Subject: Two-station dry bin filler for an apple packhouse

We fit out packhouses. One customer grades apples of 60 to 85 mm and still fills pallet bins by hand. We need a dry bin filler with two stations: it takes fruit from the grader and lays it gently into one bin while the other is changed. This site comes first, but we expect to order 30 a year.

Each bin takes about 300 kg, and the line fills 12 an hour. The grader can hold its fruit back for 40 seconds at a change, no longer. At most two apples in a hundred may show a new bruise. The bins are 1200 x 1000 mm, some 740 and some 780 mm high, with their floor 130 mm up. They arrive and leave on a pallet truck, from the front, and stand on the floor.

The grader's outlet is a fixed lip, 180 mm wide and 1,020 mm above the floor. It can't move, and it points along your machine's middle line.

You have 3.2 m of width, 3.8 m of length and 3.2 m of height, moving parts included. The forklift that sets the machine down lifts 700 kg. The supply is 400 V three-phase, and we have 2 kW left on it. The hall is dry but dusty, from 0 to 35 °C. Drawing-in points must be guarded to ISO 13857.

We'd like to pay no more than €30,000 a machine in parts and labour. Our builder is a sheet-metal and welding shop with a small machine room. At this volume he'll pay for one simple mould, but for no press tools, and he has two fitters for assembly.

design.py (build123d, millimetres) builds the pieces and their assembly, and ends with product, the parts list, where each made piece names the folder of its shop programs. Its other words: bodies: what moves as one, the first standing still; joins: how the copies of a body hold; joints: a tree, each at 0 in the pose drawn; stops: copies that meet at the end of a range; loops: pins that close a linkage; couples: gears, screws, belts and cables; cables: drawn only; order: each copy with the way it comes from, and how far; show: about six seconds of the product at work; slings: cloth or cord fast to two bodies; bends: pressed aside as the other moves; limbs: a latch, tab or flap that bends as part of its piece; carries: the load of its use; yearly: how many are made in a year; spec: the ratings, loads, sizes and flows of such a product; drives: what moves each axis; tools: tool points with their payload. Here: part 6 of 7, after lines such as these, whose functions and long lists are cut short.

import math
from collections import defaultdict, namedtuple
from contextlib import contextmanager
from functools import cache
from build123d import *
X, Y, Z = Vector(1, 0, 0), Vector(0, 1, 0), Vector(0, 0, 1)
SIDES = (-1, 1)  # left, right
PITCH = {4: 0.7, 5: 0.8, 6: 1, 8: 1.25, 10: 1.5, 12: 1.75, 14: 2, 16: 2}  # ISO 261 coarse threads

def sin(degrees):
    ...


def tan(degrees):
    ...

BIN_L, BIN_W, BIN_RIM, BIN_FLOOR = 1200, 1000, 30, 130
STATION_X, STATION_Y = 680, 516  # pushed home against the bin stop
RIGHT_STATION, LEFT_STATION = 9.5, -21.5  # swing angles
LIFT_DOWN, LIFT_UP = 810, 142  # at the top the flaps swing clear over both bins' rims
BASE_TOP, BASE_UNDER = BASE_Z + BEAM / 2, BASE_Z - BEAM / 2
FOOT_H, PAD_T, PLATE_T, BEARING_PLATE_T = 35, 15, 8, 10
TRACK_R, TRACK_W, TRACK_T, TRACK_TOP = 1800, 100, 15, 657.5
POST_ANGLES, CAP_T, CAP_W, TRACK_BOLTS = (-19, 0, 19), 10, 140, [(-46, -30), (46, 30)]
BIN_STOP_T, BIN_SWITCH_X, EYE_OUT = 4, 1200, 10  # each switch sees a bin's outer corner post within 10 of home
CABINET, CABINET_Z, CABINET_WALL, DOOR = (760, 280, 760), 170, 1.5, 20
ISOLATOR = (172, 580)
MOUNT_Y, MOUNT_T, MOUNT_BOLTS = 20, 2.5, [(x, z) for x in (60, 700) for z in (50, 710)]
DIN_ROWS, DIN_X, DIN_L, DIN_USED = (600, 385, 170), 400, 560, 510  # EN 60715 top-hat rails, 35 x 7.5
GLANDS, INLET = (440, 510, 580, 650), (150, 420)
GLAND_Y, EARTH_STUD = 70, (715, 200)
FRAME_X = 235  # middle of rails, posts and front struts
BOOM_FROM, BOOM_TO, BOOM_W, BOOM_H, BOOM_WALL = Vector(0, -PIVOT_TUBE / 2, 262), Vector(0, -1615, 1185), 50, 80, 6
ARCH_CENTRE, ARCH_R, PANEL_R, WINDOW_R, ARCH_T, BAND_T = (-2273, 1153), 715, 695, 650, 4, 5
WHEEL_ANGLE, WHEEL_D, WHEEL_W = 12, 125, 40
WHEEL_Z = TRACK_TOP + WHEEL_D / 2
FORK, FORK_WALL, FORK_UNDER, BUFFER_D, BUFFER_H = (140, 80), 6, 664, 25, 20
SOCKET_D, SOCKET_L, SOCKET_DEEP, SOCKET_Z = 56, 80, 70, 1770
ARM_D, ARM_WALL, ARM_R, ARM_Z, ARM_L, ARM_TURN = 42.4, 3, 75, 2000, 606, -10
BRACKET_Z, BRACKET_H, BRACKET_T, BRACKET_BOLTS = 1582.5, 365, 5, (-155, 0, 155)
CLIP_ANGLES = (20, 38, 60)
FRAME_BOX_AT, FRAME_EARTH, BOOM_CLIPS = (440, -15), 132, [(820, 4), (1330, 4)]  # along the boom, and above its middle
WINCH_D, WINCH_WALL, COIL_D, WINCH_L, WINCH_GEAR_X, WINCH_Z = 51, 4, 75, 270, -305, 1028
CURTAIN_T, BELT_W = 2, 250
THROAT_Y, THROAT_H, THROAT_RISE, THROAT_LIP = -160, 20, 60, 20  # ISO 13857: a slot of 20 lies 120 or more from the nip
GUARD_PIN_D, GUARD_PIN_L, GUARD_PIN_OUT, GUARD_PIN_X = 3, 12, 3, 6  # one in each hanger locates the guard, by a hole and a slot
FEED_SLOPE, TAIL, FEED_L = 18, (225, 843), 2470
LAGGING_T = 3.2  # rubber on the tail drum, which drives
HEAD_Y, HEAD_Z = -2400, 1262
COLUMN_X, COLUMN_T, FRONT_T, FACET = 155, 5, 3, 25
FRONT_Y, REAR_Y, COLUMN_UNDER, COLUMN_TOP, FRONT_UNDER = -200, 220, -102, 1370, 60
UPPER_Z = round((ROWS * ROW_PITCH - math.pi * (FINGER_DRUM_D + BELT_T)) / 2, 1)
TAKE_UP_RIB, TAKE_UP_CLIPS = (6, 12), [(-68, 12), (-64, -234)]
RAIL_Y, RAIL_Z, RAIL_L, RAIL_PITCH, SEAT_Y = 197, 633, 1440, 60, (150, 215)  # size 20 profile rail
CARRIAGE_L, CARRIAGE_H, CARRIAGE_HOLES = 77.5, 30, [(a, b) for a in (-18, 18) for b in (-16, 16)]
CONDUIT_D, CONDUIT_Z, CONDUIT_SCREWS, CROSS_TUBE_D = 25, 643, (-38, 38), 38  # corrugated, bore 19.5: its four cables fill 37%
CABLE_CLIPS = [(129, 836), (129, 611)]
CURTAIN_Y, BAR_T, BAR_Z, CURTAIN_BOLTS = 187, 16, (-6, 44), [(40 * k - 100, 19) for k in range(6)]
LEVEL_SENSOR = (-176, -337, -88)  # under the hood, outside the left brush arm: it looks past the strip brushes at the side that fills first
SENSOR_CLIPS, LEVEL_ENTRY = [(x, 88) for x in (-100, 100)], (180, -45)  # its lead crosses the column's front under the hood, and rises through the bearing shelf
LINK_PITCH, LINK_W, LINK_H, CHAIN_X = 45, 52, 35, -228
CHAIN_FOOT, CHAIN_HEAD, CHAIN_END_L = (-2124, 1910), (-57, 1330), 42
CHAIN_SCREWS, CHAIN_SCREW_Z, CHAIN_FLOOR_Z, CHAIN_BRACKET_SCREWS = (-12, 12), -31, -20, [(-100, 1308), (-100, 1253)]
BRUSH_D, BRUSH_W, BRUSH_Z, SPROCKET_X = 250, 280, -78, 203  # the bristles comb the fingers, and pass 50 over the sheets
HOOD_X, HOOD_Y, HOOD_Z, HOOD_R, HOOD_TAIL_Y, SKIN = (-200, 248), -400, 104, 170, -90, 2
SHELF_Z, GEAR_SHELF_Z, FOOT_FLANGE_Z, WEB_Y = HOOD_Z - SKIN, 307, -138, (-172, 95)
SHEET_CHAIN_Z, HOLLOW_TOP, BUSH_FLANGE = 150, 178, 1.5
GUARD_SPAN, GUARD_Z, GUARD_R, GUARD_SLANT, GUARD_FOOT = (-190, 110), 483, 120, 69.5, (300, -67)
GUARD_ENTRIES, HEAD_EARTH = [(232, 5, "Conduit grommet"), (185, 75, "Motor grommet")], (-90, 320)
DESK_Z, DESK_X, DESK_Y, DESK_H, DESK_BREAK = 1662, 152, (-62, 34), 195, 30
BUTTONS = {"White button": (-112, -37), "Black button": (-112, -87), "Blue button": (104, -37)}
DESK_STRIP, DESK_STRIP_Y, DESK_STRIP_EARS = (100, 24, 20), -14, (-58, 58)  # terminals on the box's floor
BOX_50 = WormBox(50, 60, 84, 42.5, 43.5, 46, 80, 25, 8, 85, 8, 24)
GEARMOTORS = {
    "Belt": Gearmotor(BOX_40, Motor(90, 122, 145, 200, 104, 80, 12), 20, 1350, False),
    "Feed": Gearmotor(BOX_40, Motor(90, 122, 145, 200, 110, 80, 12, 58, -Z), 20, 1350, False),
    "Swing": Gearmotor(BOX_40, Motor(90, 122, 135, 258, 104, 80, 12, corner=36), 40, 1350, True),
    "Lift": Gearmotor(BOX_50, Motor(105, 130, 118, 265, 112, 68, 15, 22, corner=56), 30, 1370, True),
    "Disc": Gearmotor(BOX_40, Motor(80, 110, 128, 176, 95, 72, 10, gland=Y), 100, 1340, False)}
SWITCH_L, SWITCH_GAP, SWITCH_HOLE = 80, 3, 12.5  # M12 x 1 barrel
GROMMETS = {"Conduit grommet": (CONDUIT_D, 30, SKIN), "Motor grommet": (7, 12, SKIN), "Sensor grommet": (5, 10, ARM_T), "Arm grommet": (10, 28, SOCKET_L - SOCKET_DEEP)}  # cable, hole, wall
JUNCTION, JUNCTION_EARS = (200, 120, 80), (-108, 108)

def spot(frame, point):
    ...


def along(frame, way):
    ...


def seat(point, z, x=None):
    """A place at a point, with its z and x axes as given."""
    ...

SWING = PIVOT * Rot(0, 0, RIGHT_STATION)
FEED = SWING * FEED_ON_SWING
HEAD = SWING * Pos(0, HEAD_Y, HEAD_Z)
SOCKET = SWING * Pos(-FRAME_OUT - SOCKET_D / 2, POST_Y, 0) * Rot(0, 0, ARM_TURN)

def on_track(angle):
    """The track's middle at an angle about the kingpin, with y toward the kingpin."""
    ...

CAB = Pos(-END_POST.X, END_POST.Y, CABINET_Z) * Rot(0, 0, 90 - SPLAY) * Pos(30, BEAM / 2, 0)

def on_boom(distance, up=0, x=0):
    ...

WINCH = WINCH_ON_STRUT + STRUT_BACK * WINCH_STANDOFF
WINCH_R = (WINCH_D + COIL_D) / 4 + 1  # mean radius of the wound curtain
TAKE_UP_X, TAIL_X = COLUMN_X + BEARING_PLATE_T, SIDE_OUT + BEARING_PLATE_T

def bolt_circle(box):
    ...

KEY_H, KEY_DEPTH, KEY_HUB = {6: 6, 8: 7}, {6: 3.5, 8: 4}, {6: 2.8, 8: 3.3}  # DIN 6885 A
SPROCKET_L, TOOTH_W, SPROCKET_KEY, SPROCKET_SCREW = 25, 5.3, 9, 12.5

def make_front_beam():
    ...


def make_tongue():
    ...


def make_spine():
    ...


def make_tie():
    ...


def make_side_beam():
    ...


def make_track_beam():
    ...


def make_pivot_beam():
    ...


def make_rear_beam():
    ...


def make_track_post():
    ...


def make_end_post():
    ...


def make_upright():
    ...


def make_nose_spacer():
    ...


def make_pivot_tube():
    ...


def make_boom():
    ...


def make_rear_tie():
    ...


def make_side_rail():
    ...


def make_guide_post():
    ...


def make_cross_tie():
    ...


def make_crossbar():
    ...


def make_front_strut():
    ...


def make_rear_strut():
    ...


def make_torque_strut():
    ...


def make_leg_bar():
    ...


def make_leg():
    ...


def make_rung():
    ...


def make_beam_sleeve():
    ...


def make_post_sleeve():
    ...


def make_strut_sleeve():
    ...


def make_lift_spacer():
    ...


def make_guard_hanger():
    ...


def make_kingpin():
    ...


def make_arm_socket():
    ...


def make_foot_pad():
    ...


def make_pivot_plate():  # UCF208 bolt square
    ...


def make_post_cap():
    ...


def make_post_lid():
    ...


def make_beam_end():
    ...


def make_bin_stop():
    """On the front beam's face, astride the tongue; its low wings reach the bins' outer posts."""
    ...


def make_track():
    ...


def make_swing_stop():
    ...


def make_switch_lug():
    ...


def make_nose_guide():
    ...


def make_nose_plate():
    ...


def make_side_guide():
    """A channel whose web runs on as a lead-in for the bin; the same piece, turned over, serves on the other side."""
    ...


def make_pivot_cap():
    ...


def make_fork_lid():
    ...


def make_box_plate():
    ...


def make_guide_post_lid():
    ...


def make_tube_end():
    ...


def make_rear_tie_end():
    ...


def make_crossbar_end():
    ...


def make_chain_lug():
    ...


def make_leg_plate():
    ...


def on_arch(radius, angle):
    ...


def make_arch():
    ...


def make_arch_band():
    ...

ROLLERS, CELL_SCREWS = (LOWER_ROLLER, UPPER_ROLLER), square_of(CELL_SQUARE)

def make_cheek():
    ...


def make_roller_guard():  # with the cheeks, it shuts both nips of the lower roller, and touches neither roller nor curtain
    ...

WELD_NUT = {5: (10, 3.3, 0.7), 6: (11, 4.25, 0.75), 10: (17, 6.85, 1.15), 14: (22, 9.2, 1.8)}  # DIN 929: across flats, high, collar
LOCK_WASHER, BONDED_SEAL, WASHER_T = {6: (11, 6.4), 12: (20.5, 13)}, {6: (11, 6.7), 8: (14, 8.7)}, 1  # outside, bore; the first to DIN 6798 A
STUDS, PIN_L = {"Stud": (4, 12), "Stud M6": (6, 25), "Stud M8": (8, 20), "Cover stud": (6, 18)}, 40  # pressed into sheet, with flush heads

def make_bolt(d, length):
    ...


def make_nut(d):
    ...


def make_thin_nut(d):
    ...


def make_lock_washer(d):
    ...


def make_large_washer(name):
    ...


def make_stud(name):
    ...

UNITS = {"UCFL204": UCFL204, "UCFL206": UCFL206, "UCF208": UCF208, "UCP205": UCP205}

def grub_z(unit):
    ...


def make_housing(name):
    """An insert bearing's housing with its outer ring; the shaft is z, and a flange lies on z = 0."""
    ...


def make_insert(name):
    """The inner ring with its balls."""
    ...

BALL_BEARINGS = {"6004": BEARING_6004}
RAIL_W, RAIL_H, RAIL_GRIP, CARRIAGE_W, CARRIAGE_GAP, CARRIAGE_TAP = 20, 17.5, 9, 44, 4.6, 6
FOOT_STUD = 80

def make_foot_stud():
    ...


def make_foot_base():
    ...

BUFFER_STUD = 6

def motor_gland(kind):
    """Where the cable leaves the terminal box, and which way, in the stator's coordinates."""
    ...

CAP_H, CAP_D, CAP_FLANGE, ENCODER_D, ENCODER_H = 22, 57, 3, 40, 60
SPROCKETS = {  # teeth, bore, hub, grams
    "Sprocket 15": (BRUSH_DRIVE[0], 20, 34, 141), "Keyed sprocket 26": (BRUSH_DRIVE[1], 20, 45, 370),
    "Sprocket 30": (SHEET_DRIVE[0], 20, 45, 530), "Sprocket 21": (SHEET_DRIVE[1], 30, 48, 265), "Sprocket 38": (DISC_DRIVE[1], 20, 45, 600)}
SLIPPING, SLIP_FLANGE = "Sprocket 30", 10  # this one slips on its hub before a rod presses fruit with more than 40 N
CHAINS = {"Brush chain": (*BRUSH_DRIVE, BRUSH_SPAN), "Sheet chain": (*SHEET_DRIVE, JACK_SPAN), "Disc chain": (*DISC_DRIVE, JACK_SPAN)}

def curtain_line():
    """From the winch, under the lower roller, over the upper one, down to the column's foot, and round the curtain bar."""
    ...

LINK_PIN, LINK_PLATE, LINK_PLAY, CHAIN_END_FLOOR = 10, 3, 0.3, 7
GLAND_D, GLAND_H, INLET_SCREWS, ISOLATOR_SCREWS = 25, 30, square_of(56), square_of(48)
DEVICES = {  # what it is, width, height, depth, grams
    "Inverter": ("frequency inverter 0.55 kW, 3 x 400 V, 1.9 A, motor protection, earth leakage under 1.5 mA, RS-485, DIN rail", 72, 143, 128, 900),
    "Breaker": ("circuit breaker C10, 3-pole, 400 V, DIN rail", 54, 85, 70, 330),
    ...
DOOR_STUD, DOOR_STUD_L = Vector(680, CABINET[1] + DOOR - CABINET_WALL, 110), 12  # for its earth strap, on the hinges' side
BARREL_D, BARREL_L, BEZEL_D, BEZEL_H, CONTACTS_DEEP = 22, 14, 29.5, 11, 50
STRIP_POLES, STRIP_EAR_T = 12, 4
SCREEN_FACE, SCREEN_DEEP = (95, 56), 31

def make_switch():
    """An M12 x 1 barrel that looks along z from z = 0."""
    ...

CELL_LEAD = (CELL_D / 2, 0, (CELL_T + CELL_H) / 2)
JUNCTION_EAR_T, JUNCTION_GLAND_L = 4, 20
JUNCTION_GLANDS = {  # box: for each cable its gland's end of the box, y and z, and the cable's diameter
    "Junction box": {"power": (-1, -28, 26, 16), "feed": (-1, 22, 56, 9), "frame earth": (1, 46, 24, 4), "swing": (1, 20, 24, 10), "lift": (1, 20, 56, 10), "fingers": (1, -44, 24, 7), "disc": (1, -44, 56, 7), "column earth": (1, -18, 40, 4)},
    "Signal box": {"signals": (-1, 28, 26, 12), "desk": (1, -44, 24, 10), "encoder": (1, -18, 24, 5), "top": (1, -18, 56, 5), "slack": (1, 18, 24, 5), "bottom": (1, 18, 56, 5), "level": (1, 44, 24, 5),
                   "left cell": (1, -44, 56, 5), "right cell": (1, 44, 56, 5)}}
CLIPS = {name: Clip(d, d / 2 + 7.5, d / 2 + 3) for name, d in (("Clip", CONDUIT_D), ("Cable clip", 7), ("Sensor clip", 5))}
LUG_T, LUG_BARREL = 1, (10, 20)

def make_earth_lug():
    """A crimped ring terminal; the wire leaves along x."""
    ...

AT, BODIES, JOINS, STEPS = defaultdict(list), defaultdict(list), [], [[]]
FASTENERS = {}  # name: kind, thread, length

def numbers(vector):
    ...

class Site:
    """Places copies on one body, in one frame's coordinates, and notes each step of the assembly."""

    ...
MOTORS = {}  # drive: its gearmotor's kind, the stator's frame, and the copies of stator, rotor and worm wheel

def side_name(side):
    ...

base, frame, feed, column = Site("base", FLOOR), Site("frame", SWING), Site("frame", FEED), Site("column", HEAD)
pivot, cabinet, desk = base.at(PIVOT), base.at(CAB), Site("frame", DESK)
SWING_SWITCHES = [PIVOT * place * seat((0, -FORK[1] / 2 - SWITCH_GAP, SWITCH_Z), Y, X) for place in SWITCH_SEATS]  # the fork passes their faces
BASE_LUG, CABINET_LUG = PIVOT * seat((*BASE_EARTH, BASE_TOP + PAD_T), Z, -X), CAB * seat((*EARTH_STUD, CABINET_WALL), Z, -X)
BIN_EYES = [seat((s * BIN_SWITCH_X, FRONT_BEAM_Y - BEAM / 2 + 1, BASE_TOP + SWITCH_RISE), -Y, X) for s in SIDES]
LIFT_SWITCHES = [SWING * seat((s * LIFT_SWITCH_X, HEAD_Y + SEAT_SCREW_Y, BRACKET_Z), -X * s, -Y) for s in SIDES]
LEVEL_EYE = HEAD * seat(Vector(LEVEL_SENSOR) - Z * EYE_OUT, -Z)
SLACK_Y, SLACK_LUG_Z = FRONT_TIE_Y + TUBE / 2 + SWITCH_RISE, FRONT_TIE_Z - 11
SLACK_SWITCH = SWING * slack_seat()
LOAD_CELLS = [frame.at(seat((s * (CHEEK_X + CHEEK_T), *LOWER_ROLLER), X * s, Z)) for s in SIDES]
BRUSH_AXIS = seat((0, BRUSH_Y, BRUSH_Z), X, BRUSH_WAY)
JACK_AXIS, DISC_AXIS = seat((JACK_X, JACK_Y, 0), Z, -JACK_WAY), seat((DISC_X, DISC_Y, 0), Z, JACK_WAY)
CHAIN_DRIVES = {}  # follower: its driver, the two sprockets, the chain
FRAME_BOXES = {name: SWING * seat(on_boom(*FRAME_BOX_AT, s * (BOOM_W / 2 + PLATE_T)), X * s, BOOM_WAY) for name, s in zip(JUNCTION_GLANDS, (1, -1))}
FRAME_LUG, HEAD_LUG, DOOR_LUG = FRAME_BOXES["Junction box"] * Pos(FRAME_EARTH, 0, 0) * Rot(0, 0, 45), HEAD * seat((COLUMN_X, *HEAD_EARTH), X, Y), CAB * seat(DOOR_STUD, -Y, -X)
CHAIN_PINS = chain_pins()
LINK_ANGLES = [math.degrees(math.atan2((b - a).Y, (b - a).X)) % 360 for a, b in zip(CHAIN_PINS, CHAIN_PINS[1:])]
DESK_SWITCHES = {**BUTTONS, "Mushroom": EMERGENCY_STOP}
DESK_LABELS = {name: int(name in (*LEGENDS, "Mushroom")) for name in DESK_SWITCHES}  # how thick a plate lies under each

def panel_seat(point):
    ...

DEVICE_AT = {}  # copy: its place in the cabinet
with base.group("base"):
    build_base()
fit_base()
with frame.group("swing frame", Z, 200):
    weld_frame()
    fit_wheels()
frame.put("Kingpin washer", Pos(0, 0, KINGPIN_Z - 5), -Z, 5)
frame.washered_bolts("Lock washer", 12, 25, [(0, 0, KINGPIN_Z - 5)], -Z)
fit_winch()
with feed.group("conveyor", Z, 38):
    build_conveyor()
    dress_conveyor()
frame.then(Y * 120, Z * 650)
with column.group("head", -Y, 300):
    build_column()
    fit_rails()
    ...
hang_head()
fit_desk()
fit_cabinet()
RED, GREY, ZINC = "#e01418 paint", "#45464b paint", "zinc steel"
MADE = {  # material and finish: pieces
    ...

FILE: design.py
    ("steel C45", "steel"): ["Idle wheel shaft", "Drive wheel shaft", "Roller axle", "Head axle", "Upper shaft", "Lower shaft", "Brush shaft", "Jack shaft"],
    ("stainless steel 304", "stainless steel"): ["Operator arm", "Slider bed", "Ramp", "Cheek shim", "Carriage shim", "Hollow shaft", "Inner shaft", "Sheet hub", "Sheet rod"],
    ("aluminium 5052-H32", "aluminium"): ["Cover disc", "Feed roof"],
    ("ABS", "#eef0f8 plastic"): ["Arch panel"],
    ("PC", "clear"): ["Pane", "Winch cover"],
    ("PVC", "#3c3c3e plastic"): ["Left side strip", "Right side strip"],
    ("TPU", "#eadfc8 plastic"): ["Finger comb"],
    ("foam", "#6b4f32 plastic"): ["Disc pad"],
    ("foam", "#16305c plastic"): ["Apron pad"],
    ("rubber NBR", "#16305c plastic"): ["Ramp pad"],  # food grade, 70 Shore A
    ("fabric", "#0a55a5 plastic"): ["Flap"],  # polyester, coated with food-grade polyurethane, as the sheets are
    ("ABS", "black plastic"): ["Motor collar"],
    ("fabric", "#a8845a plastic"): ["Sector sheet", "Sheet pocket"]}

PIECES = {name: {"folder": name.lower().replace(" ", "_").replace("-", "_"), "material": material, "finish": finish} for (material, finish), names in MADE.items() for name in names}


# ---------------------------------------------------------------- the pieces: bought

def thread(male, d, start, end, pitch=None):
    return {"male": male, "d": d, "pitch": pitch or PITCH[d], "from": list(start), "to": list(end)}


def bought(name, what, material, finish, grams, *threads, **more):
    PIECES[name] = {"bought": what, "material": material, "finish": finish, "grams": grams, **({"threads": list(threads)} if threads else {}), **more}


STANDARDS = {"Bolt": "ISO4017", "Button screw": "ISO7380", "Cap screw": "ISO4762", "Sunk screw": "ISO10642", "Set screw": "ISO4026", "Nut": "ISO4032", "Thin nut": "ISO4035"}
for name, (kind, size, length) in FASTENERS.items():
    PIECES[name] = {"bought": f"{STANDARDS[kind]} M{size}" + (f"x{length}" if length else "x1" * (name == "Thin nut M12")), "finish": ZINC}
PIECES["Clinch nut"] = {"bought": "CLINCH M6", "finish": "stainless steel"}  # the hardened grade, which also bites in 304
PIECES["Clinch standoff"] = {"bought": f"STANDOFF M6x{SKIN + THROAT_H}", "finish": ZINC}
for name, (size, length) in STUDS.items():
    PIECES[name] = {"bought": f"STUD M{size}x{length}"}
for name in BALL_BEARINGS:
    for half, grams in (("inner ring", 20), ("outer ring", 49)):  # sealed and greased for life; C3, as both rings are pressed
        bought(f"{name} {half}", f"deep groove ball bearing {name}-2RS C3", "bearing steel 100Cr6", "bright steel", grams)
for name, what, grams in (
        ("UCFL204", "insert bearing UC204 in two-bolt flange housing FL204, 12.8 kN", (388, 72)), ("UCFL206", "insert bearing UC206 in two-bolt flange housing FL206, 19.5 kN", (760, 160)),
        ("UCF208", "insert bearing UC208 in four-bolt flange housing F208, 29.1 kN", (1550, 320)), ("UCP205", "insert bearing UC205 in plummer housing P205, 14 kN", (690, 100))):
    unit = UNITS[name]
    bought(f"{name} housing", what, "cast iron", "#b9bcba paint", grams[0])
    bought(f"{name} insert", what, "bearing steel 100Cr6", "bright steel", grams[1], thread(False, unit.grub, (0, unit.rim / 2, grub_z(unit)), (0, unit.bore / 2, grub_z(unit))))
for size, (across, high, collar) in WELD_NUT.items():
    bought(f"Weld nut M{size}", f"hexagon weld nut M{size}, DIN 929", "mild steel", "steel", round((across ** 2 * sin(60) - math.pi * size ** 2 / 4) * high * 0.00785, 1), thread(False, size, (0, 0, -collar), (0, 0, high)))
for size, grams in zip(LOCK_WASHER, (0.5, 1.5)):
    bought(f"Lock washer M{size}", f"serrated lock washer DIN 6798 A, M{size}", "spring steel", ZINC, grams)
for size, grams in zip(BONDED_SEAL, (0.4, 0.7)):
    bought(f"Bonded seal M{size}", f"steel sealing washer with bonded lip, M{size}", "zinc steel", ZINC, grams)
bought("Large washer", "large washer ISO 7093, M6", "zinc steel", ZINC, 2.8)
bought("Track washer", "large washer ISO 7093, M10", "zinc steel", ZINC, 12.2)
bought("Spring pin", "spring dowel pin 6 x 40, ISO 8752", "spring steel", "blackened steel", 5.5)
bought("Guard pin", f"spring dowel pin {GUARD_PIN_D} x {GUARD_PIN_L}, ISO 8752", "spring steel", "blackened steel", 0.4)
for wide, long in ((6, 20), (6, 32), (8, 50)):
    bought(f"Key {wide}x{long}", f"round-ended key {wide} x {KEY_H[wide]} x {long}, DIN 6885 A", "steel C45", "steel", round(wide * KEY_H[wide] * long * 0.0075))
bought("Bush", "flanged composite bush 20 x 23 x 16.5, flange 30", "steel, bronze and PTFE", "bronze", 15)
GUIDE = f"profile rail and carriage 20, standard, {RAIL_L} long, 17.8 kN"
bought("Rail", GUIDE, "hardened steel", "bright steel", 3180)
bought("Carriage", GUIDE, "hardened steel", "bright steel", 300, *[thread(False, 5, (CARRIAGE_H, b, a), (CARRIAGE_H - CARRIAGE_TAP, b, a)) for a, b in CARRIAGE_HOLES])
FOOT = "machine foot with M16 stud, 80 across, 8 kN"
bought("Foot stud", FOOT, "zinc steel", ZINC, 189, thread(True, 16, (0, 0, 0), (0, 0, FOOT_STUD)))
bought("Foot base", FOOT, "PA6", "black plastic", 30)
PIECES["Foot pad"]["threads"] = [thread(False, 16, (0, 0, 0), (0, 0, PAD_T))]
bought("Buffer", f"rubber stop buffer {BUFFER_D} x {BUFFER_H}, steel plate with stud M6", "rubber", "black rubber", 19, thread(True, 6, (0, 0, 0), (0, 0, -BUFFER_STUD)))
bought("Wheel", "polyurethane drive wheel 125 x 40, bore 20, cast iron, 400 kg", "cast iron, polyurethane tread", "#7a5a28 plastic", 1700)
GEARMOTOR_NAMES = {
    "Belt": ("worm gearbox motor NMRV040 20:1, IEC 63 B14 0.25 kW 400 V 0.8 A", "#c4c6c4 paint", (1700, 600, 3400, 1100, 200)),
    "Feed": ("worm gearbox motor NMRV040 20:1, IEC 63 B14 0.25 kW 400 V 0.8 A, terminal box at the fan end", "#c4c6c4 paint", (1700, 600, 3400, 1100, 200)),
    "Swing": ("worm gearbox brake motor NMRV040 40:1, IEC 63 B14 0.18 kW 400 V 0.6 A, spring brake 2 N m 24 V", "#1458b8 paint", (1700, 600, 3100, 1000, 300, 1100)),
    "Lift": ("worm gearbox brake motor NMRV050 30:1, IEC 71 B14 0.55 kW 400 V 1.6 A, spring brake 5 N m 24 V", "#1458b8 paint", (2500, 1000, 5000, 1700, 400, 1500)),
    "Disc": ("worm gearbox motor NMRV040 100:1, IEC 56 B14 0.09 kW 400 V 0.4 A", "#c4c6c4 paint", (1700, 600, 2300, 750, 150))}
for kind, (what, cowl, grams) in GEARMOTOR_NAMES.items():
    box = GEARMOTORS[kind].box
    bought(f"{kind} gear case", what, "aluminium", "#b4b6b6 paint", grams[0], *[thread(False, box.screw, (*p, s * box.face), (*p, s * (box.face - 2 * box.screw))) for s in SIDES for p in bolt_circle(box)])
    bought(f"{kind} worm wheel", what, "bronze on cast iron", "steel", grams[1])
    bought(f"{kind} stator", what, "aluminium", "#b4b6b6 paint", grams[2])
    bought(f"{kind} rotor", what, "steel", "steel", grams[3])
    bought(f"{kind} cowl", what, "steel", cowl, grams[4])
    if GEARMOTORS[kind].brake:
        bought(f"{kind} brake", what, "steel", "blackened steel", grams[5])
bought("Shaft cap", "shaft end cap for worm box size 40", "PP", "#f07820 plastic", 25)
ENCODER = "magnetic shaft-end encoder 24 V, 1024 pulses, M12 plug"
bought("Encoder", ENCODER, "aluminium", "#55565a paint", 200)
bought("Encoder magnet", ENCODER, "steel", "steel", 20)
for name, (teeth, bore, hub, grams) in SPROCKETS.items():
    bought(name, f"sprocket 06B-1, {teeth} teeth, bore {bore}" + ", keyway 6" * (bore == 20) + ", on a friction slip hub set to 14 N m" * (name == SLIPPING), "steel C45", "steel", grams, thread(False, 6, (hub / 2, 0, SPROCKET_SCREW), (bore / 2, 0, SPROCKET_SCREW)))
for name, (_, _, links, _) in CHAINS.items():
    bought(name, f"roller chain ISO 606 06B-1 of {links} links, closed by its connecting link", "steel", "steel", round(3.9 * links))
bought("Feed belt", "endless wave belt for fruit, 250 wide, TPU on fabric", "TPU", "#174a8c plastic", 6500)
bought("Lagging", f"drum lagging {LAGGING_T} thick, food grade, bonded cold", "rubber NBR", "white plastic", 260)
bought("Cove", "wedge profile 75 x 90 of closed-cell polyethylene foam, joined to a ring", "foam", "#6b4f32 plastic", 400)
bought("Rod sleeve", "silicone tube 11.5 x 16, food grade", "silicone", "white plastic", 7)
bought("Finger belt", "endless conveyor belt 250 x 3, TPU on fabric", "TPU", "#f0e8e6 plastic", 2300)
bought("Curtain", "lifting belt 250 x 2, PVC-coated polyester fabric webbing, 12 N/mm at 1% stretch, breaks at 30 kN, one end punched, a welded bead at the other", "fabric", "#245c96 plastic", 1800)
bought("Roller brush", f"roller brush {BRUSH_D} x {BRUSH_W}, soft nylon, one end trimmed to a cone, bore 20", "PA6", "#8c1014 plastic", 1600)
STRIP_BRUSH = "strip brush 450 long, nylon bristles 95, aluminium back"
bought("Brush back", STRIP_BRUSH, "aluminium", "aluminium", 330)
bought("Bristles", STRIP_BRUSH, "soft nylon bristles", "black plastic", 120, flexible=True)
ENERGY_CHAIN = "energy chain 52 x 35, pitch 45, bend radius 75, end brackets with threaded inserts"
bought("Chain link", ENERGY_CHAIN, "PA6-GF30", "#262626 plastic", 36)
for name in ("Chain foot", "Chain head"):
    bought(name, ENERGY_CHAIN, "PA6-GF30", "#262626 plastic", 55, *[thread(False, 5, (x, CHAIN_SCREW_Z, LINK_H / 2), (x, CHAIN_SCREW_Z, LINK_H / 2 - CHAIN_END_FLOOR)) for x in CHAIN_SCREWS])
ENCLOSURE = "steel wall enclosure 760 x 760 x 300 with door, IP66"
bought("Cabinet", ENCLOSURE, "steel", "#dcdada paint", 18000, *[thread(True, 8, (x, MOUNT_Y, z), (x, MOUNT_Y + 14, z)) for x, z in MOUNT_BOLTS])
bought("Earth lug", "ring lug M6 for an earth wire of 2.5 mm2", "copper", "nickel", 3)
bought("Cabinet door", ENCLOSURE, "steel", "#dcdada paint", 7600, thread(True, 6, DOOR_STUD, DOOR_STUD - Y * DOOR_STUD_L))
bought("DIN rail", f"top-hat rail EN 60715, 35 x 7.5, {DIN_L} long", "zinc steel", ZINC, 190)
for name, (what, *_, grams) in DEVICES.items():
    bought(name, what, "PC-ABS V0", "#8a8d90 plastic", grams)
GLAND = "nylon gland M25 with multi-cable seal and lock nut, IP68"
bought("Gland", GLAND, "PA6", "light grey plastic", 19, thread(True, GLAND_D, (0, 0, 0), (0, 0, -9), 1.5))
bought("Gland nut", GLAND, "PA6", "light grey plastic", 3, thread(False, GLAND_D, (0, 0, 0), (0, 0, 6), 1.5))
bought("Inlet", "panel inlet IEC 60309, 16 A 400 V, 3P+N+PE, with its gasket", "PA6", "red plastic", 150)
ISOLATOR_SWITCH = "main switch, lockable, 3-pole 32 A 400 V, red on yellow, with its gasket"
bought("Isolator plate", ISOLATOR_SWITCH, "ABS", "#f0b018 plastic", 20)
bought("Isolator knob", ISOLATOR_SWITCH, "PA6", "#e02018 plastic", 16)
bought("Isolator body", ISOLATOR_SWITCH, "PA6", "black plastic", 170, *[thread(False, 4, (*p, 0), (*p, -12)) for p in ISOLATOR_SCREWS])
PUSH, STOP = "flush push button for a 22.3 hole, 1 NO, 24 V", "latching emergency stop mushroom for a 22.3 hole, 2 NC, 24 V"
for kind, what in (("Button", PUSH), ("Stop", STOP)):
    bought(f"{kind} barrel", what, "PA6", "black plastic", 13, thread(True, BARREL_D, (0, 0, -1), (0, 0, -BARREL_L), 1.5))
    bought(f"{kind} nut", what, "PA6", "grey plastic", 3, thread(False, BARREL_D, (0, 0, 0), (0, 0, 5), 1.5))
    bought(f"{kind} contacts", what, "PA6", "grey plastic", 24)
for name, colour in zip(BUTTONS, ("white", "black", "#1878c8")):
    bought(name, PUSH, "PC", f"{colour} plastic", 2.5)
bought("Mushroom", STOP, "PA6", "#e02018 plastic", 14)
bought("Stop label", "yellow ring 60 for an emergency stop", "PVC", "#f8d818 plastic", 3)
bought("Legend plate", "blank legend plate 28 x 46 for a 22.3 hole", "ABS", "white plastic", 1)
bought("Desk terminals", f"push-in terminal strip with fixing flanges, {STRIP_POLES} poles of 1.5 mm2, 250 V 10 A", "PA6", "grey plastic", 55)
PANEL = "touch panel 4.3 inch, 24 V 4 W, RS-485, cut-out 119 x 93"
bought("Screen", PANEL, "PC-ABS", "#2c2c30 plastic", 230)
bought("Screen glass", PANEL, "glass", "#6c7488 plastic", 20)
bought("Screen clamp", PANEL, "steel", ZINC, 8.5)
for name, what in (("Proximity switch", "inductive proximity switch M12 x 1, 4 mm, 24 V PNP, plug"), ("Light switch", "light switch M12 x 1 with background suppression, set to 15 mm, 24 V PNP, plug"),
                   ("Slack switch", "roller plunger switch M12 x 1, 1 NO, 24 V 2 A, plug"), ("Level sensor", "infrared distance sensor M12 x 1, 50 to 800 mm, 24 V, 4-20 mA, plug")):
    bought(name, what, "brass", "nickel", 30, thread(True, 12, (0, 0, 0), (0, 0, -SWITCH_L), 1))
bought("Load cell", "flange load cell for belt tension, 2.5 kN, 0.1%, overload stop 10 kN, 24 V, 4-20 mA, IP67", "stainless steel", "stainless steel", 390)
for name, volts in zip(JUNCTION_GLANDS, (400, 24)):
    bought(name, f"junction box 200 x 120 x 80 with {len(JUNCTION_GLANDS[name])} glands, 32 terminals and screen clamps, {volts} V, IP66", "PC", "#45464b plastic", 800)
for name, (bore, hole, wall) in GROMMETS.items():
    bought(name, f"rubber grommet {bore} x {hole} x {wall}", "rubber CR", "black rubber", round((hole ** 2 - bore ** 2) * (wall + 7) / 1000, 1))
for (name, size), grams in zip(CLIPS.items(), (13, 5, 4)):
    bought(name, f"lined clip for {size.bore} mm, screw M5", "zinc steel", "black rubber", grams)
for name, what, colour, foot in (("Ribbed bin", "pallet bin 1200 x 1000 x 780", "#9ccc52", "#f05a1e"), ("Panel bin", "pallet bin 1200 x 1000 x 740", "#3aa535", "#2a2a28")):
    bought(name, what, "HDPE", f"{colour} plastic", 38000, prop=True)
    bought(f"{name} foot", what, "HDPE", f"{foot} plastic", 500, prop=True)


# ---------------------------------------------------------------- joints

def hinge(name, on, place, moves=None, **more):
    """About the place's z."""
    return {"name": name, "type": "hinge", "on": on, "moves": moves or name, "at": numbers(place.position), "axis": numbers(along(place, Z)), **more}


def level_axis(frame, y, z, x=0):
    return frame * seat((x, y, z), X)


LINK_TURNS = [b - a for a, b in zip([90, *LINK_ANGLES], LINK_ANGLES)]
JOINTS = [
    hinge("swing", "base", SWING * Pos(0, 0, BASE_TOP), "frame", range=[LEFT_STATION - RIGHT_STATION, 0]),
    *[hinge(name, "frame", SWING * on_track(s * WHEEL_ANGLE) * seat((0, 0, WHEEL_Z), Y)) for s, name in zip(SIDES, ("idle wheel", "drive wheel"))],
    hinge("feed", "frame", level_axis(FEED, 0, 0), "tail drum"),
    hinge("head drum", "frame", level_axis(FEED, -FEED_L, 0)),
    {"name": "lift", "type": "slide", "on": "frame", "moves": "column", "at": numbers(spot(SWING, (0, HEAD_Y + RAIL_Y, BRACKET_Z))), "axis": [0, 0, 1], "range": [-LIFT_DOWN, LIFT_UP]},
    hinge("winch", "frame", level_axis(SWING, WINCH.Y, WINCH.Z)),
    *[hinge(name, "frame", level_axis(SWING, *centre)) for name, centre in zip(("lower roller", "upper roller"), ROLLERS)],
    hinge("fingers", "column", level_axis(HEAD, 0, UPPER_Z), "upper drum"),
    hinge("lower drum", "column", level_axis(HEAD, 0, 0)),
    hinge("brush", "column", HEAD * BRUSH_AXIS),
    hinge("sheets", "column", HEAD * DISC_AXIS),
    hinge("disc", "column", HEAD * DISC_AXIS),
    hinge("jack shaft", "column", HEAD * JACK_AXIS * Pos(0, 0, SHEET_CHAIN_Z)),
    *[hinge(f"{drive} rotor", "column" if drive in ("fingers", "disc") else "frame", motor[1]) for drive, motor in MOTORS.items()],
    *[hinge(f"link {k + 1}", f"link {k}" if k else "frame", level_axis(SWING, pin.X, pin.Y, CHAIN_X), limp=True, range=[round(-turn - 8), round(35 - turn)]) for k, (pin, turn) in enumerate(zip(CHAIN_PINS, LINK_TURNS))],
    *[{"name": name, "type": "slide", "on": "base", "moves": name, "at": [s * STATION_X, STATION_Y, 0], "axis": [0, -1, 0], "range": [0, BIN_L], "loose": True, "after": {"swing": (LEFT_STATION - RIGHT_STATION) * (s > 0)}} for s, name in zip(SIDES, ("left bin", "right bin"))]]
WORM_WHEELS = {"swing": "drive wheel", "lift": "winch", "feed": "feed", "fingers": "fingers", "disc": "jack shaft"}
COUPLES = [
    *[{"follows": name, "drive": "swing", "ratio": TRACK_R / (WHEEL_D / 2), "between": [f"Wheel-{k}", "Track-1"], "friction": True} for k, name in ((1, "idle wheel"), (2, "drive wheel"))],
    {"follows": "winch", "drive": "lift", "ratio": -round(math.degrees(1 / WINCH_R), 3), "cable": True},
    {"follows": "head drum", "drive": "feed", "between": ["Feed drum tube-1", "Lagging-1"], "belt": "Feed belt-1"},
    {"follows": "lower drum", "drive": "fingers", "between": ["Finger drum tube-2", "Finger drum tube-1"], "belt": "Finger belt-1"},
    *[{"follows": name, "drive": driver, "between": sprockets, "belt": chain} for name, (driver, sprockets, chain) in sorted(CHAIN_DRIVES.items())],
    *[{"follows": f"{drive} rotor", "drive": WORM_WHEELS[drive], "ratio": GEARMOTORS[kind].ratio, "between": [rotor, wheel], "unit": True} for drive, (kind, _, _, rotor, wheel) in MOTORS.items()]]
RATINGS = {"swing": (970, 1450, 7), "lift": (2030, 3000, 90), "feed": (27, 40, 400), "fingers": (27, 40, 400), "disc": (27, 39, 32)}  # rated, peak, speed; the lift's box gives 81 N m, here at the full coil
DRIVES = [{"joint": drive, "by": [stator, rotor], **dict(zip(("rated", "peak", "speed"), RATINGS[drive])), "brake": GEARMOTORS[kind].brake} for drive, (kind, _, stator, rotor, _) in MOTORS.items()]


# ---------------------------------------------------------------- cables

def cable(d, *legs, finish="black rubber"):
    """legs: a site and the corners that the cable passes on it. Each corner is rounded."""
    corners = [(site.body, spot(site.frame, point)) for site, *points in legs for point in points]
    ways = [b - a for (_, a), (_, b) in zip(corners, corners[1:])]
    through = [[corners[0][0], numbers(corners[0][1]), numbers(ways[0].normalized())]]
    for (body, corner), into, out in zip(corners[1:], ways, ways[1:]):
        angle = into.get_angle(out)
        reach = min(4 * d * tan(angle / 2), 0.48 * into.length, 0.48 * out.length)
        sides = [(corner - into.normalized() * reach, into), (corner + out.normalized() * reach, out)] if angle > 28 else [(corner, into + out)]
        through += [[body, numbers(point), numbers(way.normalized())] for point, way in sides]
    return {"d": d, "finish": finish, "through": [*through, [corners[-1][0], numbers(corners[-1][1]), numbers(ways[-1].normalized())]]}


def into_box(gland, lead=60):
    """The last leg of a cable into its gland on one of the boom's two boxes."""
    name = next(name for name, glands in JUNCTION_GLANDS.items() if gland in glands)
    end, y, z, _ = JUNCTION_GLANDS[name][gland]
    return Site("frame", FRAME_BOXES[name]), *[(end * (JUNCTION[0] / 2 + JUNCTION_GLAND_L + out), y, z) for out in (lead, 0)]


def down_boom(gland, side, up, d):
    """Tied along one side of the boom, and on into a box."""
    return (frame, *[on_boom(distance, up, side * (BOOM_W + d + 1) / 2) for distance in (1380, 1340, 840, 800)]), into_box(gland)


def from_motor(drive, lead=45):
    kind, place = MOTORS[drive][:2]
    gland, way = motor_gland(kind)
    return Site("column" if drive in ("fingers", "disc") else "frame", place), gland, gland + way * lead


def from_switch(body, place):
    return Site(body, place), (0, 0, -SWITCH_L), (0, 0, -SWITCH_L - 36)


def terminal(copy, top, across=0, lead=38):
    """A terminal on a device's top or bottom, and the corner in front of it."""
    _, _, height, depth, _ = DEVICES[copy.split("-")[0]]
    return cabinet.at(DEVICE_AT[copy]), *[(across, (1 if top else -1) * (height / 2 + out), 0.4 * depth) for out in (0, lead)]


def reverse(leg):
    return leg[0], *leg[:0:-1]


def into_cabinet(gland, shift=0, row="Terminal row-2", across=0):
    return cabinet, (GLANDS[gland] + shift, GLAND_Y, -95), (GLANDS[gland] + shift, GLAND_Y, 50), *[spot(DEVICE_AT[row], (across - 2 * shift, -25 - out, 20)) for out in (45, 0)]


def from_lug(body, place, lead=25):
    return Site(body, place), *[(LUG_BARREL[1] + out, 0, WASHER_T + 3) for out in (0, lead)]


def onto_desk_strip(x):
    return desk, *[(x, DESK_STRIP_Y, SKIN - DESK_H + DESK_STRIP[2] + up) for up in (30, 0)]


def earth(*legs):
    return cable(4, *legs, finish=GREEN)


def trunk(d, gland, lane, *over_kingpin):
    """From one of the boom's boxes over the kingpin, and along the side beam to its own row of terminals."""
    return cable(d, reverse(into_box(gland, 170)), (frame, *over_kingpin), (pivot, (-150, 40 - 22 * lane, 330 + 22 * lane)),
                 (cabinet, (1480, 14 + 22 * lane, 30), (1380, 14 + 22 * lane, -95), (GLANDS[lane] + 130, 14 + 22 * lane, -95)), into_cabinet(lane, row=f"Terminal row-{lane + 1}", across=-90 + 150 * lane))


def wire(start, end, d=4, finish="black plastic"):
    """Between two terminals on the panel, by the duct beside the rails if they are in different rows."""
    a, b = (spot(CAB.inverse() * leg[0].frame, leg[-1]) for leg in (start, end))
    side = DIN_X - DIN_L / 2 - 25
    return cable(d, start, (cabinet, *[(side, p.Y, p.Z) for p in (a, b) if abs(a.Z - b.Z) > 90]), reverse(end), finish=finish)


CONDUIT_CLIP, CABLE_CLIP, SENSOR_CLIP = CLIPS.values()
ARCH_LANE, BOOM_LANE = 10 - FRAME_X - CONDUIT_CLIP.reach, (BOOM_CLIPS[0][1] + CONDUIT_CLIP.reach, BOOM_W / 2 + CONDUIT_CLIP.axis)
UPPER_CLIP, LOWER_CLIP = [Vector(-TAKE_UP_X - CONDUIT_CLIP.axis, y + CONDUIT_CLIP.reach, UPPER_Z + z) for y, z in TAKE_UP_CLIPS]
SENSOR_Z, OFF_FLOOR = SENSOR_CLIPS[0][1] - SENSOR_CLIP.reach, 3  # in the chain's end brackets the conduit lies off their floors
CONDUIT_FOOT = frame, *[on_boom(BOOM_CLIPS[0][0] - out, *BOOM_LANE) for out in (40, 90)]  # where its cables come out of the head's conduit
CONDUIT_HEAD = column, *[(*GUARD_ENTRIES[0][:2], GUARD_Z - out) for out in (30, 90)]
BEHIND_LEFT_RAIL = (-284, -1470, 1120)
ARM_BEND, CORD_X = ARM_R * (1 - sin(45)), BELT_W / 2 + 1.5
INVERTERS, GREEN, BLUE = [f"Inverter-{k}" for k in range(1, 6)], "#9cc020 plastic", "#2050a0 plastic"

# Supply: 400 V three-phase, 10 A, from the inlet through the main switch, the breaker and both contactors to the five inverters (1.9 A each; the motors draw 4.2 A in all).
# 24 V, 5 A, from the power supply: controller, safety relay, contactor coils, touch panel, switches, encoder, load cells and both brakes (0.9 A each).
# Inverters 1 to 5 feed the swing, lift, feed, finger and distributor motors through terminal row 1, the power trunk (25 x 1 mm2, screened) and the junction box; the brake relays switch the swing and lift brakes through them too.
# The signal box, the signal trunk (32 x 0.34 mm2, screened) and terminal row 2 bring the lift's encoder (counter input), both lift switches, the level sensor and both load cells (analogue inputs), the white and black buttons and the panel's RS-485 to the controller.
# The desk's cable (12 x 0.34 mm2) ends on the desk terminals, as do the leads of the panel, the buttons and the mushroom: 1, 2 24 V; 3, 4 RS-485; 5 start (white); 6 halt (black); 7, 8 reset (blue); 9 to 12 the stop's two channels.
# Stop and reset run on cores of their own through the signal box, the signal trunk and terminal row 2 to the safety relay, which drops both contactors and the brake relays.
# It closes again only when the reset button is pressed and let go, and only while its feedback loop through both contactors' mirror contacts is shut. Its status output goes to the controller, which then drops its brake outputs and waits for start.
# The head is lowered at 60 mm/s. When the load cells find it 60 N lighter, the controller opens the lift inverter's enable for lowering; it stands 4 mm further on, with under 250 N on the rim, where the inner shaft bears 385.
# The slack switch lies in series with that output, and goes to an input as well: with a slack curtain the winch can only wind in.
# The swing and bin switches have a lead each to terminal row 2 and the controller's inputs. The head is lowered only while that station's bin switch is on.
# The head's conduit carries four unbroken cables from the boxes: the finger motor's, the distributor motor's, the level sensor's, each with its own screen, and the column's earth.
# Protective earth: the inlet, cabinet, door, base, power supply, each inverter and terminal row 1 have a clamp each on the earth block. Motors, swing frame and column are earthed through the power trunk. Leakage stays under 10 mA.
CABLES = [
    trunk(16, "power", 0, (62, -30, 345), (10, 45, 370)), trunk(12, "signals", 1, (-50, -70, 365), (-40, 5, 392)),
    cable(CONDUIT_D, CONDUIT_FOOT[:2], (frame, *[on_boom(BOOM_CLIPS[1][0] + out, *BOOM_LANE) for out in (-40, 0, 35)], (75, -1400, 1170), (ARCH_LANE, -1440, 1120),
                                        *[(ARCH_LANE, *on_arch(ARCH_R + CONDUIT_CLIP.axis, angle)) for angle in (12, CLIP_ANGLES[0], 29, CLIP_ANGLES[1], 49, CLIP_ANGLES[2], 67)], (CHAIN_X, CHAIN_FOOT[0] + OFF_FLOOR, CHAIN_FOOT[1] - CHAIN_END_L + 4)),
          *[(frame.at(body=f"link {k + 1}"), (CHAIN_X, *tuple((a + b) / 2)[:2])) for k, (a, b) in enumerate(zip(CHAIN_PINS, CHAIN_PINS[1:])) if k],
          (column, *[(CHAIN_X, CHAIN_HEAD[0] + OFF_FLOOR, CHAIN_HEAD[1] - z) for z in (10, CHAIN_END_L - 2)], UPPER_CLIP + (-8, 0, 45), *[UPPER_CLIP + Z * z for z in (8, -25)], (UPPER_CLIP + LOWER_CLIP) / 2 - X * 8,
           *[LOWER_CLIP + Z * z for z in (25, 0, -40)], (-270, 0, CONDUIT_Z), *[(GUARD_ENTRIES[0][0], y, z) for y, z in ((0, CONDUIT_Z), (GUARD_ENTRIES[0][1], GUARD_Z))]), CONDUIT_HEAD[:2]),
    *[cable(d, CONDUIT_FOOT, into_box(gland)) for d, gland in ((7, "fingers"), (7, "disc"))], earth(CONDUIT_FOOT, into_box("column earth")),
    cable(5, CONDUIT_FOOT, (frame, on_boom(715, BOOM_H / 2 + 6, 30), on_boom(680, BOOM_H / 2 + 6, -40)), into_box("level")),
    cable(9, from_motor("feed", 32), (frame, (262, 130, 500), (240, 110, 400), on_boom(130, -20, 130)), into_box("feed")),
    cable(10, from_motor("swing", 60), (frame, (440, -1500, 975), (110, -1330, 1000)), *down_boom("swing", 1, -10, 10)),
    cable(10, from_motor("lift", 90), (frame, (-205, -1440, 745), (0, -1440, 830), (70, -1350, 985)), *down_boom("lift", 1, -22, 10)),
    cable(5, (frame, *[WINCH + X * (WINCH_GEAR_X - BOX_50.face - ENCODER_H + 12) + Z * (ENCODER_D / 2 + out) for out in (0, 60)], (-340, -1600, 1125), BEHIND_LEFT_RAIL), *down_boom("encoder", -1, -12, 5)),
    cable(5, from_switch("frame", LIFT_SWITCHES[0]), (frame, (-277, -2175, 1450), (-272, -2100, 1275), (-272, -1480, 1125)), *down_boom("top", -1, -6, 5)),
    cable(5, from_switch("frame", LIFT_SWITCHES[1]), (frame, (277, -2175, 1450), (272, -2100, 1275), (272, -1480, 1125), (-50, -1340, 1090)), *down_boom("bottom", -1, 6, 5)),
    cable(5, from_switch("frame", SLACK_SWITCH), (frame, (-60, SLACK_Y + 10, 1340), (-205, -1960, 1290), (-205, -1600, 1250), (-80, -1350, 1060)), *down_boom("slack", -1, 0, 5)),
    *[cable(5, (cell, CELL_LEAD, Vector(CELL_LEAD) + X * 50), (frame, (s * 196, -1960, 1300), (s * 196, -1600, 1258), (s * 10 - 55, -1345, 1085)), *down_boom(f"{side_name(s).lower()} cell", -1, 15 + 3 * s, 7)) for s, cell in zip(SIDES, LOAD_CELLS)],

    cable(10, reverse(onto_desk_strip(0)), (desk, (0, 0, -108), (0, 0, -SKIN - SOCKET_L)), (Site("frame", SOCKET), (0, -ARM_L, ARM_Z - ARM_R), (0, ARM_BEND - ARM_L, ARM_Z - ARM_BEND), (0, ARM_R - ARM_L, ARM_Z), (0, -ARM_L / 2, ARM_Z), (0, -ARM_R, ARM_Z),
          (0, -ARM_BEND, ARM_Z - ARM_BEND), (0, 0, ARM_Z - ARM_R), (0, 0, SOCKET_Z), (0, 0, 1275)), (frame, BEHIND_LEFT_RAIL), *down_boom("desk", -1, -22, 10)),
    *[cable(4, (desk.at(panel_seat(point)), (0, 0, DESK_LABELS[name] - CONTACTS_DEEP), (0, 0, -CONTACTS_DEEP - 30)), (desk, ((point[0] + x) / 2, DESK_Y[0] + CONTACTS_DEEP + 30, min(point[1], -100))), onto_desk_strip(x)) for (name, point), x in zip(DESK_SWITCHES.items(), (-28, -40, 24, 40))],
    cable(4, (desk, *[(-45, DESK_Y[0] + SCREEN_DEEP + out, -90) for out in (0, 28)], (-30, -3, -120)), onto_desk_strip(-16)),
    cable(7, from_motor("fingers"), (column, *[(COLUMN_X + CABLE_CLIP.axis, y + CABLE_CLIP.reach, z + out) for (y, z), out in zip(CABLE_CLIPS, (25, -25))], *[(*GUARD_ENTRIES[1][:2], GUARD_Z + out) for out in (35, -90)]), reverse(CONDUIT_HEAD)),
    cable(7, from_motor("disc"), reverse(CONDUIT_HEAD)),
    cable(5, from_switch("column", LEVEL_EYE), (column, *[(x, FRONT_Y - SENSOR_CLIP.axis, SENSOR_Z) for x in (LEVEL_SENSOR[0], LEVEL_ENTRY[0])], *[(*LEVEL_ENTRY, z) for z in (SENSOR_Z - 12, GEAR_SHELF_Z + 35)]), reverse(CONDUIT_HEAD)),
    cable(5, from_switch("base", SWING_SWITCHES[0]), (pivot.at(on_track(POST_ANGLES[-1])), (110, -145, 610), (0, -32, 560), (0, -45, BASE_TOP + 4)), (base, (520, 1085, BASE_TOP + 9), (-1060, 1085, BASE_TOP + 9)), (cabinet, (-60, -70, -30), (330, -70, -30), (330, 20, -30), (400, GLAND_Y, -95)), into_cabinet(2, -4, across=-50)),
    cable(5, from_switch("base", SWING_SWITCHES[1]), (cabinet, (-180, -100, 440), (-62, -25, 400), (-62, -25, -25), (-50, 20, -30), (40, 20, -95), (400, 30, -95)), into_cabinet(2, 4, across=-50)),
    *[cable(5, from_switch("base", place), (base, (s * (BIN_SWITCH_X - 50), 1130, BASE_TOP + 20), *[(x, 1085, BASE_TOP + 4) for x in (1080, -1060) if s > 0]), (cabinet, (250 + 5 * s, -70, -30), (250 + 5 * s, 20, -30), (330, GLAND_Y + 15, -95)), into_cabinet(3, 4 * s, across=-85)) for s, place in zip(SIDES, BIN_EYES)],
    cable(10, (cabinet, (CABINET[0] - 25, *INLET), (CABINET[0] - 80, *INLET), (CABINET[0] - 80, 200, ISOLATOR[1]), (120, ISOLATOR[0] + 12, ISOLATOR[1]), (CABINET_WALL + 48, ISOLATOR[0] + 12, ISOLATOR[1]))),
    cable(8, (cabinet, (CABINET_WALL + 48, ISOLATOR[0] - 12, ISOLATOR[1]), (90, ISOLATOR[0] - 12, ISOLATOR[1]), (90, ISOLATOR[0] - 12, 470)), reverse(terminal("Breaker-1", True))),
    earth((cabinet, (CABINET[0] - 25, INLET[0], INLET[1] - 14), (CABINET[0] - 60, INLET[0], INLET[1] - 14)), reverse(terminal("Earth block-1", True, -25))),
    earth(from_lug("base", CABINET_LUG, 35), reverse(terminal("Earth block-1", False, -25))),
    earth(from_lug("base", DOOR_LUG, 60), (cabinet, (560, 200, 50)), reverse(terminal("Earth block-1", False, -15))),
    earth(from_lug("base", BASE_LUG, 40), (cabinet, (1600, -25, -25), (1500, 58, -20), (1380, 58, -95), (GLANDS[2] + 130, 58, -95)), into_cabinet(2, row="Earth block-1", across=-5)),
    earth(from_lug("frame", FRAME_LUG, 45), into_box("frame earth")),
    earth(from_lug("column", HEAD_LUG), reverse(CONDUIT_HEAD)),
    *[wire(terminal(inverter, True, -25), terminal("Earth block-1", True, 10 * k - 15), finish=GREEN) for k, inverter in enumerate(INVERTERS)],
    *[wire(terminal(name, False, -15), terminal("Earth block-1", False, across), finish=GREEN) for name, across in (("Power supply-1", 15), ("Terminal row-1", 25))],
    wire(terminal("Breaker-1", False), terminal("Contactor-1", False), 6), wire(terminal("Contactor-1", True), terminal("Contactor-2", True), 6), wire(terminal("Breaker-1", False, 12), terminal("Power supply-1", False)),
    *[wire(terminal("Contactor-2", False, lead=50), terminal(inverter, True), 6) for inverter in INVERTERS],
    *[wire(terminal(inverter, False), terminal("Terminal row-1", True, 20 * k), 6) for k, inverter in enumerate(INVERTERS)],
    *[wire(terminal("Power supply-1", True), terminal(name, True), finish=BLUE) for name in ("Controller-1", "Safety relay-1")],
    *[wire(terminal("Safety relay-1", True, 6), terminal(name, True, 4), finish=BLUE) for name in ("Brake relay-1", "Brake relay-2", "Contactor-1", "Contactor-2")],
    *[wire(terminal(f"Brake relay-{k}", False), terminal("Terminal row-1", True, -20 * k), finish=BLUE) for k in (1, 2)],
    *[wire(start, terminal("Terminal row-2", True, 80 - 20 * k), finish=BLUE) for k, start in enumerate((terminal("Power supply-1", True, 8), terminal("Safety relay-1", False), terminal("Inverter-2", False, 30), terminal("Safety relay-1", False, -7)))],  # 24 V, stop, lowering enable, reset
    *[wire(terminal(a, True, 10), terminal(b, True, -8), finish=BLUE) for a, b in (("Safety relay-1", "Contactor-1"), ("Contactor-1", "Contactor-2"), ("Contactor-2", "Safety relay-1"))],  # feedback loop
    wire(terminal("Safety relay-1", False, 7), terminal("Controller-1", False, -30), finish=BLUE),  # status
    wire(terminal("Controller-1", False), terminal("Terminal row-2", True, -40), 6, BLUE),
    *[wire(terminal("Controller-1", True, -8 * k), terminal(f"Brake relay-{k}", True, -4), finish=BLUE) for k in (1, 2)],
    *[wire(start, terminal(inverter, False, 20), finish="#704090 plastic") for start, inverter in zip([terminal("Controller-1", True, 30), *[terminal(name, False, -20) for name in INVERTERS]], INVERTERS)],  # RS-485
    *[cable(2, (column, (s * CORD_X, CURTAIN_Y + 1, BAR_Z[1])), (frame, *[(s * CORD_X, *corner[:2]) for corner in curtain_line()[3:0:-1]]),
            (frame.at(body="winch"), (s * CORD_X, *curtain_line()[0]), (s * CORD_X, WINCH.Y + COIL_D / 2, WINCH.Z + WINCH_D / 2), (s * CORD_X, WINCH.Y + WINCH_D / 2, WINCH.Z)), finish="steel") for s in SIDES]]

if __name__ == "__main__":
    assembly = Compound(children=[
        AT["Front beam"][0] * make_front_beam(),  # Front beam-1
        AT["Tongue"][0] * make_tongue(),  # Tongue-1
        *[place * piece for piece in [make_beam_sleeve()] for place in AT["Beam sleeve"]],  # Beam sleeve
        AT["Spine"][0] * make_spine(),  # Spine-1
        *[place * piece for piece in [make_tie()] for place in AT["Tie"]],  # Tie
        *[place * piece for piece in [make_side_beam()] for place in AT["Side beam"]],  # Side beam
        *[place * piece for piece in [make_track_beam()] for place in AT["Track beam"]],  # Track beam
        *[place * piece for piece in [make_beam_end()] for place in AT["Beam end"]],  # Beam end
        *[place * piece for piece in [make_track_post()] for place in AT["Track post"]],  # Track post
        *[place * piece for piece in [make_post_cap()] for place in AT["Post cap"]],  # Post cap
        AT["End post"][0] * make_end_post(),  # End post-1
        *[place * piece for piece in [make_post_lid()] for place in AT["Post lid"]],  # Post lid
        AT["Pivot beam"][0] * make_pivot_beam(),  # Pivot beam-1
        AT["Rear beam"][0] * make_rear_beam(),  # Rear beam-1
        AT["Pivot plate"][0] * make_pivot_plate(),  # Pivot plate-1
        *[place * piece for piece in [make_foot_pad()] for place in AT["Foot pad"]],  # Foot pad
        AT["Bin stop"][0] * make_bin_stop(),  # Bin stop-1
        *[place * piece for piece in [make_switch_lug()] for place in AT["Switch lug"]],  # Switch lug
        *[place * piece for piece in [make_upright()] for place in AT["Upright"]],  # Upright
        *[place * piece for piece in [make_foot_stud()] for place in AT["Foot stud"]],  # Foot stud
        *[place * piece for piece in [make_foot_base()] for place in AT["Foot base"]],  # Foot base
        *[place * piece for piece in [make_thin_nut(16)] for place in AT["Thin nut M16"]],  # Thin nut M16
        *[place * piece for piece in [make_housing("UCF208")] for place in AT["UCF208 housing"]],  # UCF208 housing
        *[place * piece for piece in [make_insert("UCF208")] for place in AT["UCF208 insert"]],  # UCF208 insert
        *[place * piece for piece in [make_bolt(14, 65)] for place in AT["Bolt M14x65"]],  # Bolt M14x65
        *[place * piece for piece in [make_nut(14)] for place in AT["Nut M14"]],  # Nut M14
        *[place * piece for piece in [make_bolt(14, 30)] for place in AT["Bolt M14x30"]],  # Bolt M14x30
        *[place * piece for piece in [make_nose_spacer()] for place in AT["Nose spacer"]],  # Nose spacer
        AT["Nose guide"][0] * make_nose_guide(),  # Nose guide-1
        AT["Nose plate"][0] * make_nose_plate(),  # Nose plate-1
        *[place * piece for piece in [make_bolt(8, 110)] for place in AT["Bolt M8x110"]],  # Bolt M8x110
        *[place * piece for piece in [make_nut(8)] for place in AT["Nut M8"]],  # Nut M8
        *[place * piece for piece in [make_side_guide()] for place in AT["Side guide"]],  # Side guide
        *[place * piece for piece in [make_stud("Stud M8")] for place in AT["Stud M8"]],  # Stud M8
        AT["Track"][0] * make_track(),  # Track-1
        *[place * piece for piece in [make_large_washer("Track washer")] for place in AT["Track washer"]],  # Track washer
        *[place * piece for piece in [make_bolt(10, 20)] for place in AT["Bolt M10x20"]],  # Bolt M10x20
        AT["Swing stop"][0] * make_swing_stop(),  # Swing stop-1
        *[place * piece for piece in [make_bolt(8, 20)] for place in AT["Bolt M8x20"]],  # Bolt M8x20
        *[place * piece for piece in [make_thin_nut(12)] for place in AT["Thin nut M12"]],  # Thin nut M12
        *[place * piece for piece in [make_switch()] for place in AT["Proximity switch"]],  # Proximity switch
        *[place * piece for piece in [make_lock_washer(6)] for place in AT["Lock washer M6"]],  # Lock washer M6
        *[place * piece for piece in [make_earth_lug()] for place in AT["Earth lug"]],  # Earth lug
        *[place * piece for piece in [make_bolt(6, 8)] for place in AT["Bolt M6x8"]],  # Bolt M6x8
        *[place * piece for piece in [make_switch()] for place in AT["Light switch"]],  # Light switch
        AT["Kingpin"][0] * make_kingpin(),  # Kingpin-1
        *[place * piece for piece in [make_pivot_cap()] for place in AT["Pivot cap"]],  # Pivot cap
        AT["Pivot tube"][0] * make_pivot_tube(),  # Pivot tube-1
        AT["Boom"][0] * make_boom(),  # Boom-1
        *[place * piece for piece in [make_box_plate()] for place in AT["Box plate"]],  # Box plate
        AT["Rear tie"][0] * make_rear_tie(),  # Rear tie-1
        AT["Leg bar"][0] * make_leg_bar(),  # Leg bar-1
        *[place * piece for piece in [make_rear_tie_end()] for place in AT["Rear tie end"]],  # Rear tie end
        *[place * piece for piece in [make_side_rail()] for place in AT["Side rail"]],  # Side rail
        *[place * piece for piece in [make_tube_end()] for place in AT["Tube end"]],  # Tube end
        *[place * piece for piece in [make_guide_post()] for place in AT["Guide post"]],  # Guide post
        *[place * piece for piece in [make_guide_post_lid()] for place in AT["Guide post lid"]],  # Guide post lid
        AT["Torque strut"][0] * make_torque_strut(),  # Torque strut-1
        *[place * piece for piece in [make_front_strut()] for place in AT["Front strut"]],  # Front strut
        *[place * piece for piece in [make_post_sleeve()] for place in AT["Post sleeve"]],  # Post sleeve
        *[place * piece for piece in [make_strut_sleeve()] for place in AT["Strut sleeve"]],  # Strut sleeve
        *[place * piece for piece in [make_arch()] for place in AT["Arch"]],  # Arch
        *[place * piece for piece in [make_arch_band()] for place in AT["Arch band"]],  # Arch band
        *[place * piece for piece in [make_leg()] for place in AT["Leg"]],  # Leg
        *[place * piece for piece in [make_leg_plate()] for place in AT["Leg plate"]],  # Leg plate
        AT["Lift spacer"][0] * make_lift_spacer(),  # Lift spacer-1
        AT["Chain lug"][0] * make_chain_lug(),  # Chain lug-1
        *[place * piece for piece in [make_arm_socket()] for place in AT["Arm socket"]],  # Arm socket
        AT["Rear strut"][0] * make_rear_strut(),  # Rear strut-1
        AT["Rung"][0] * make_rung(),  # Rung-1
        AT["Crossbar"][0] * make_crossbar(),  # Crossbar-1
        *[place * piece for piece in [make_cross_tie()] for place in AT["Cross tie"]],  # Cross tie
        *[place * piece for piece in [make_crossbar_end()] for place in AT["Crossbar end"]],  # Crossbar end
        *[place * piece for piece in [make_cheek()] for place in AT["Cheek"]],  # Cheek
        AT["Roller guard"][0] * make_roller_guard(),  # Roller guard-1
        *[place * piece for piece in [make_guard_hanger()] for place in AT["Guard hanger"]],  # Guard hanger
        *[place * piece for piece in [make_fork_lid()] for place in AT["Fork lid"]],  # Fork lid
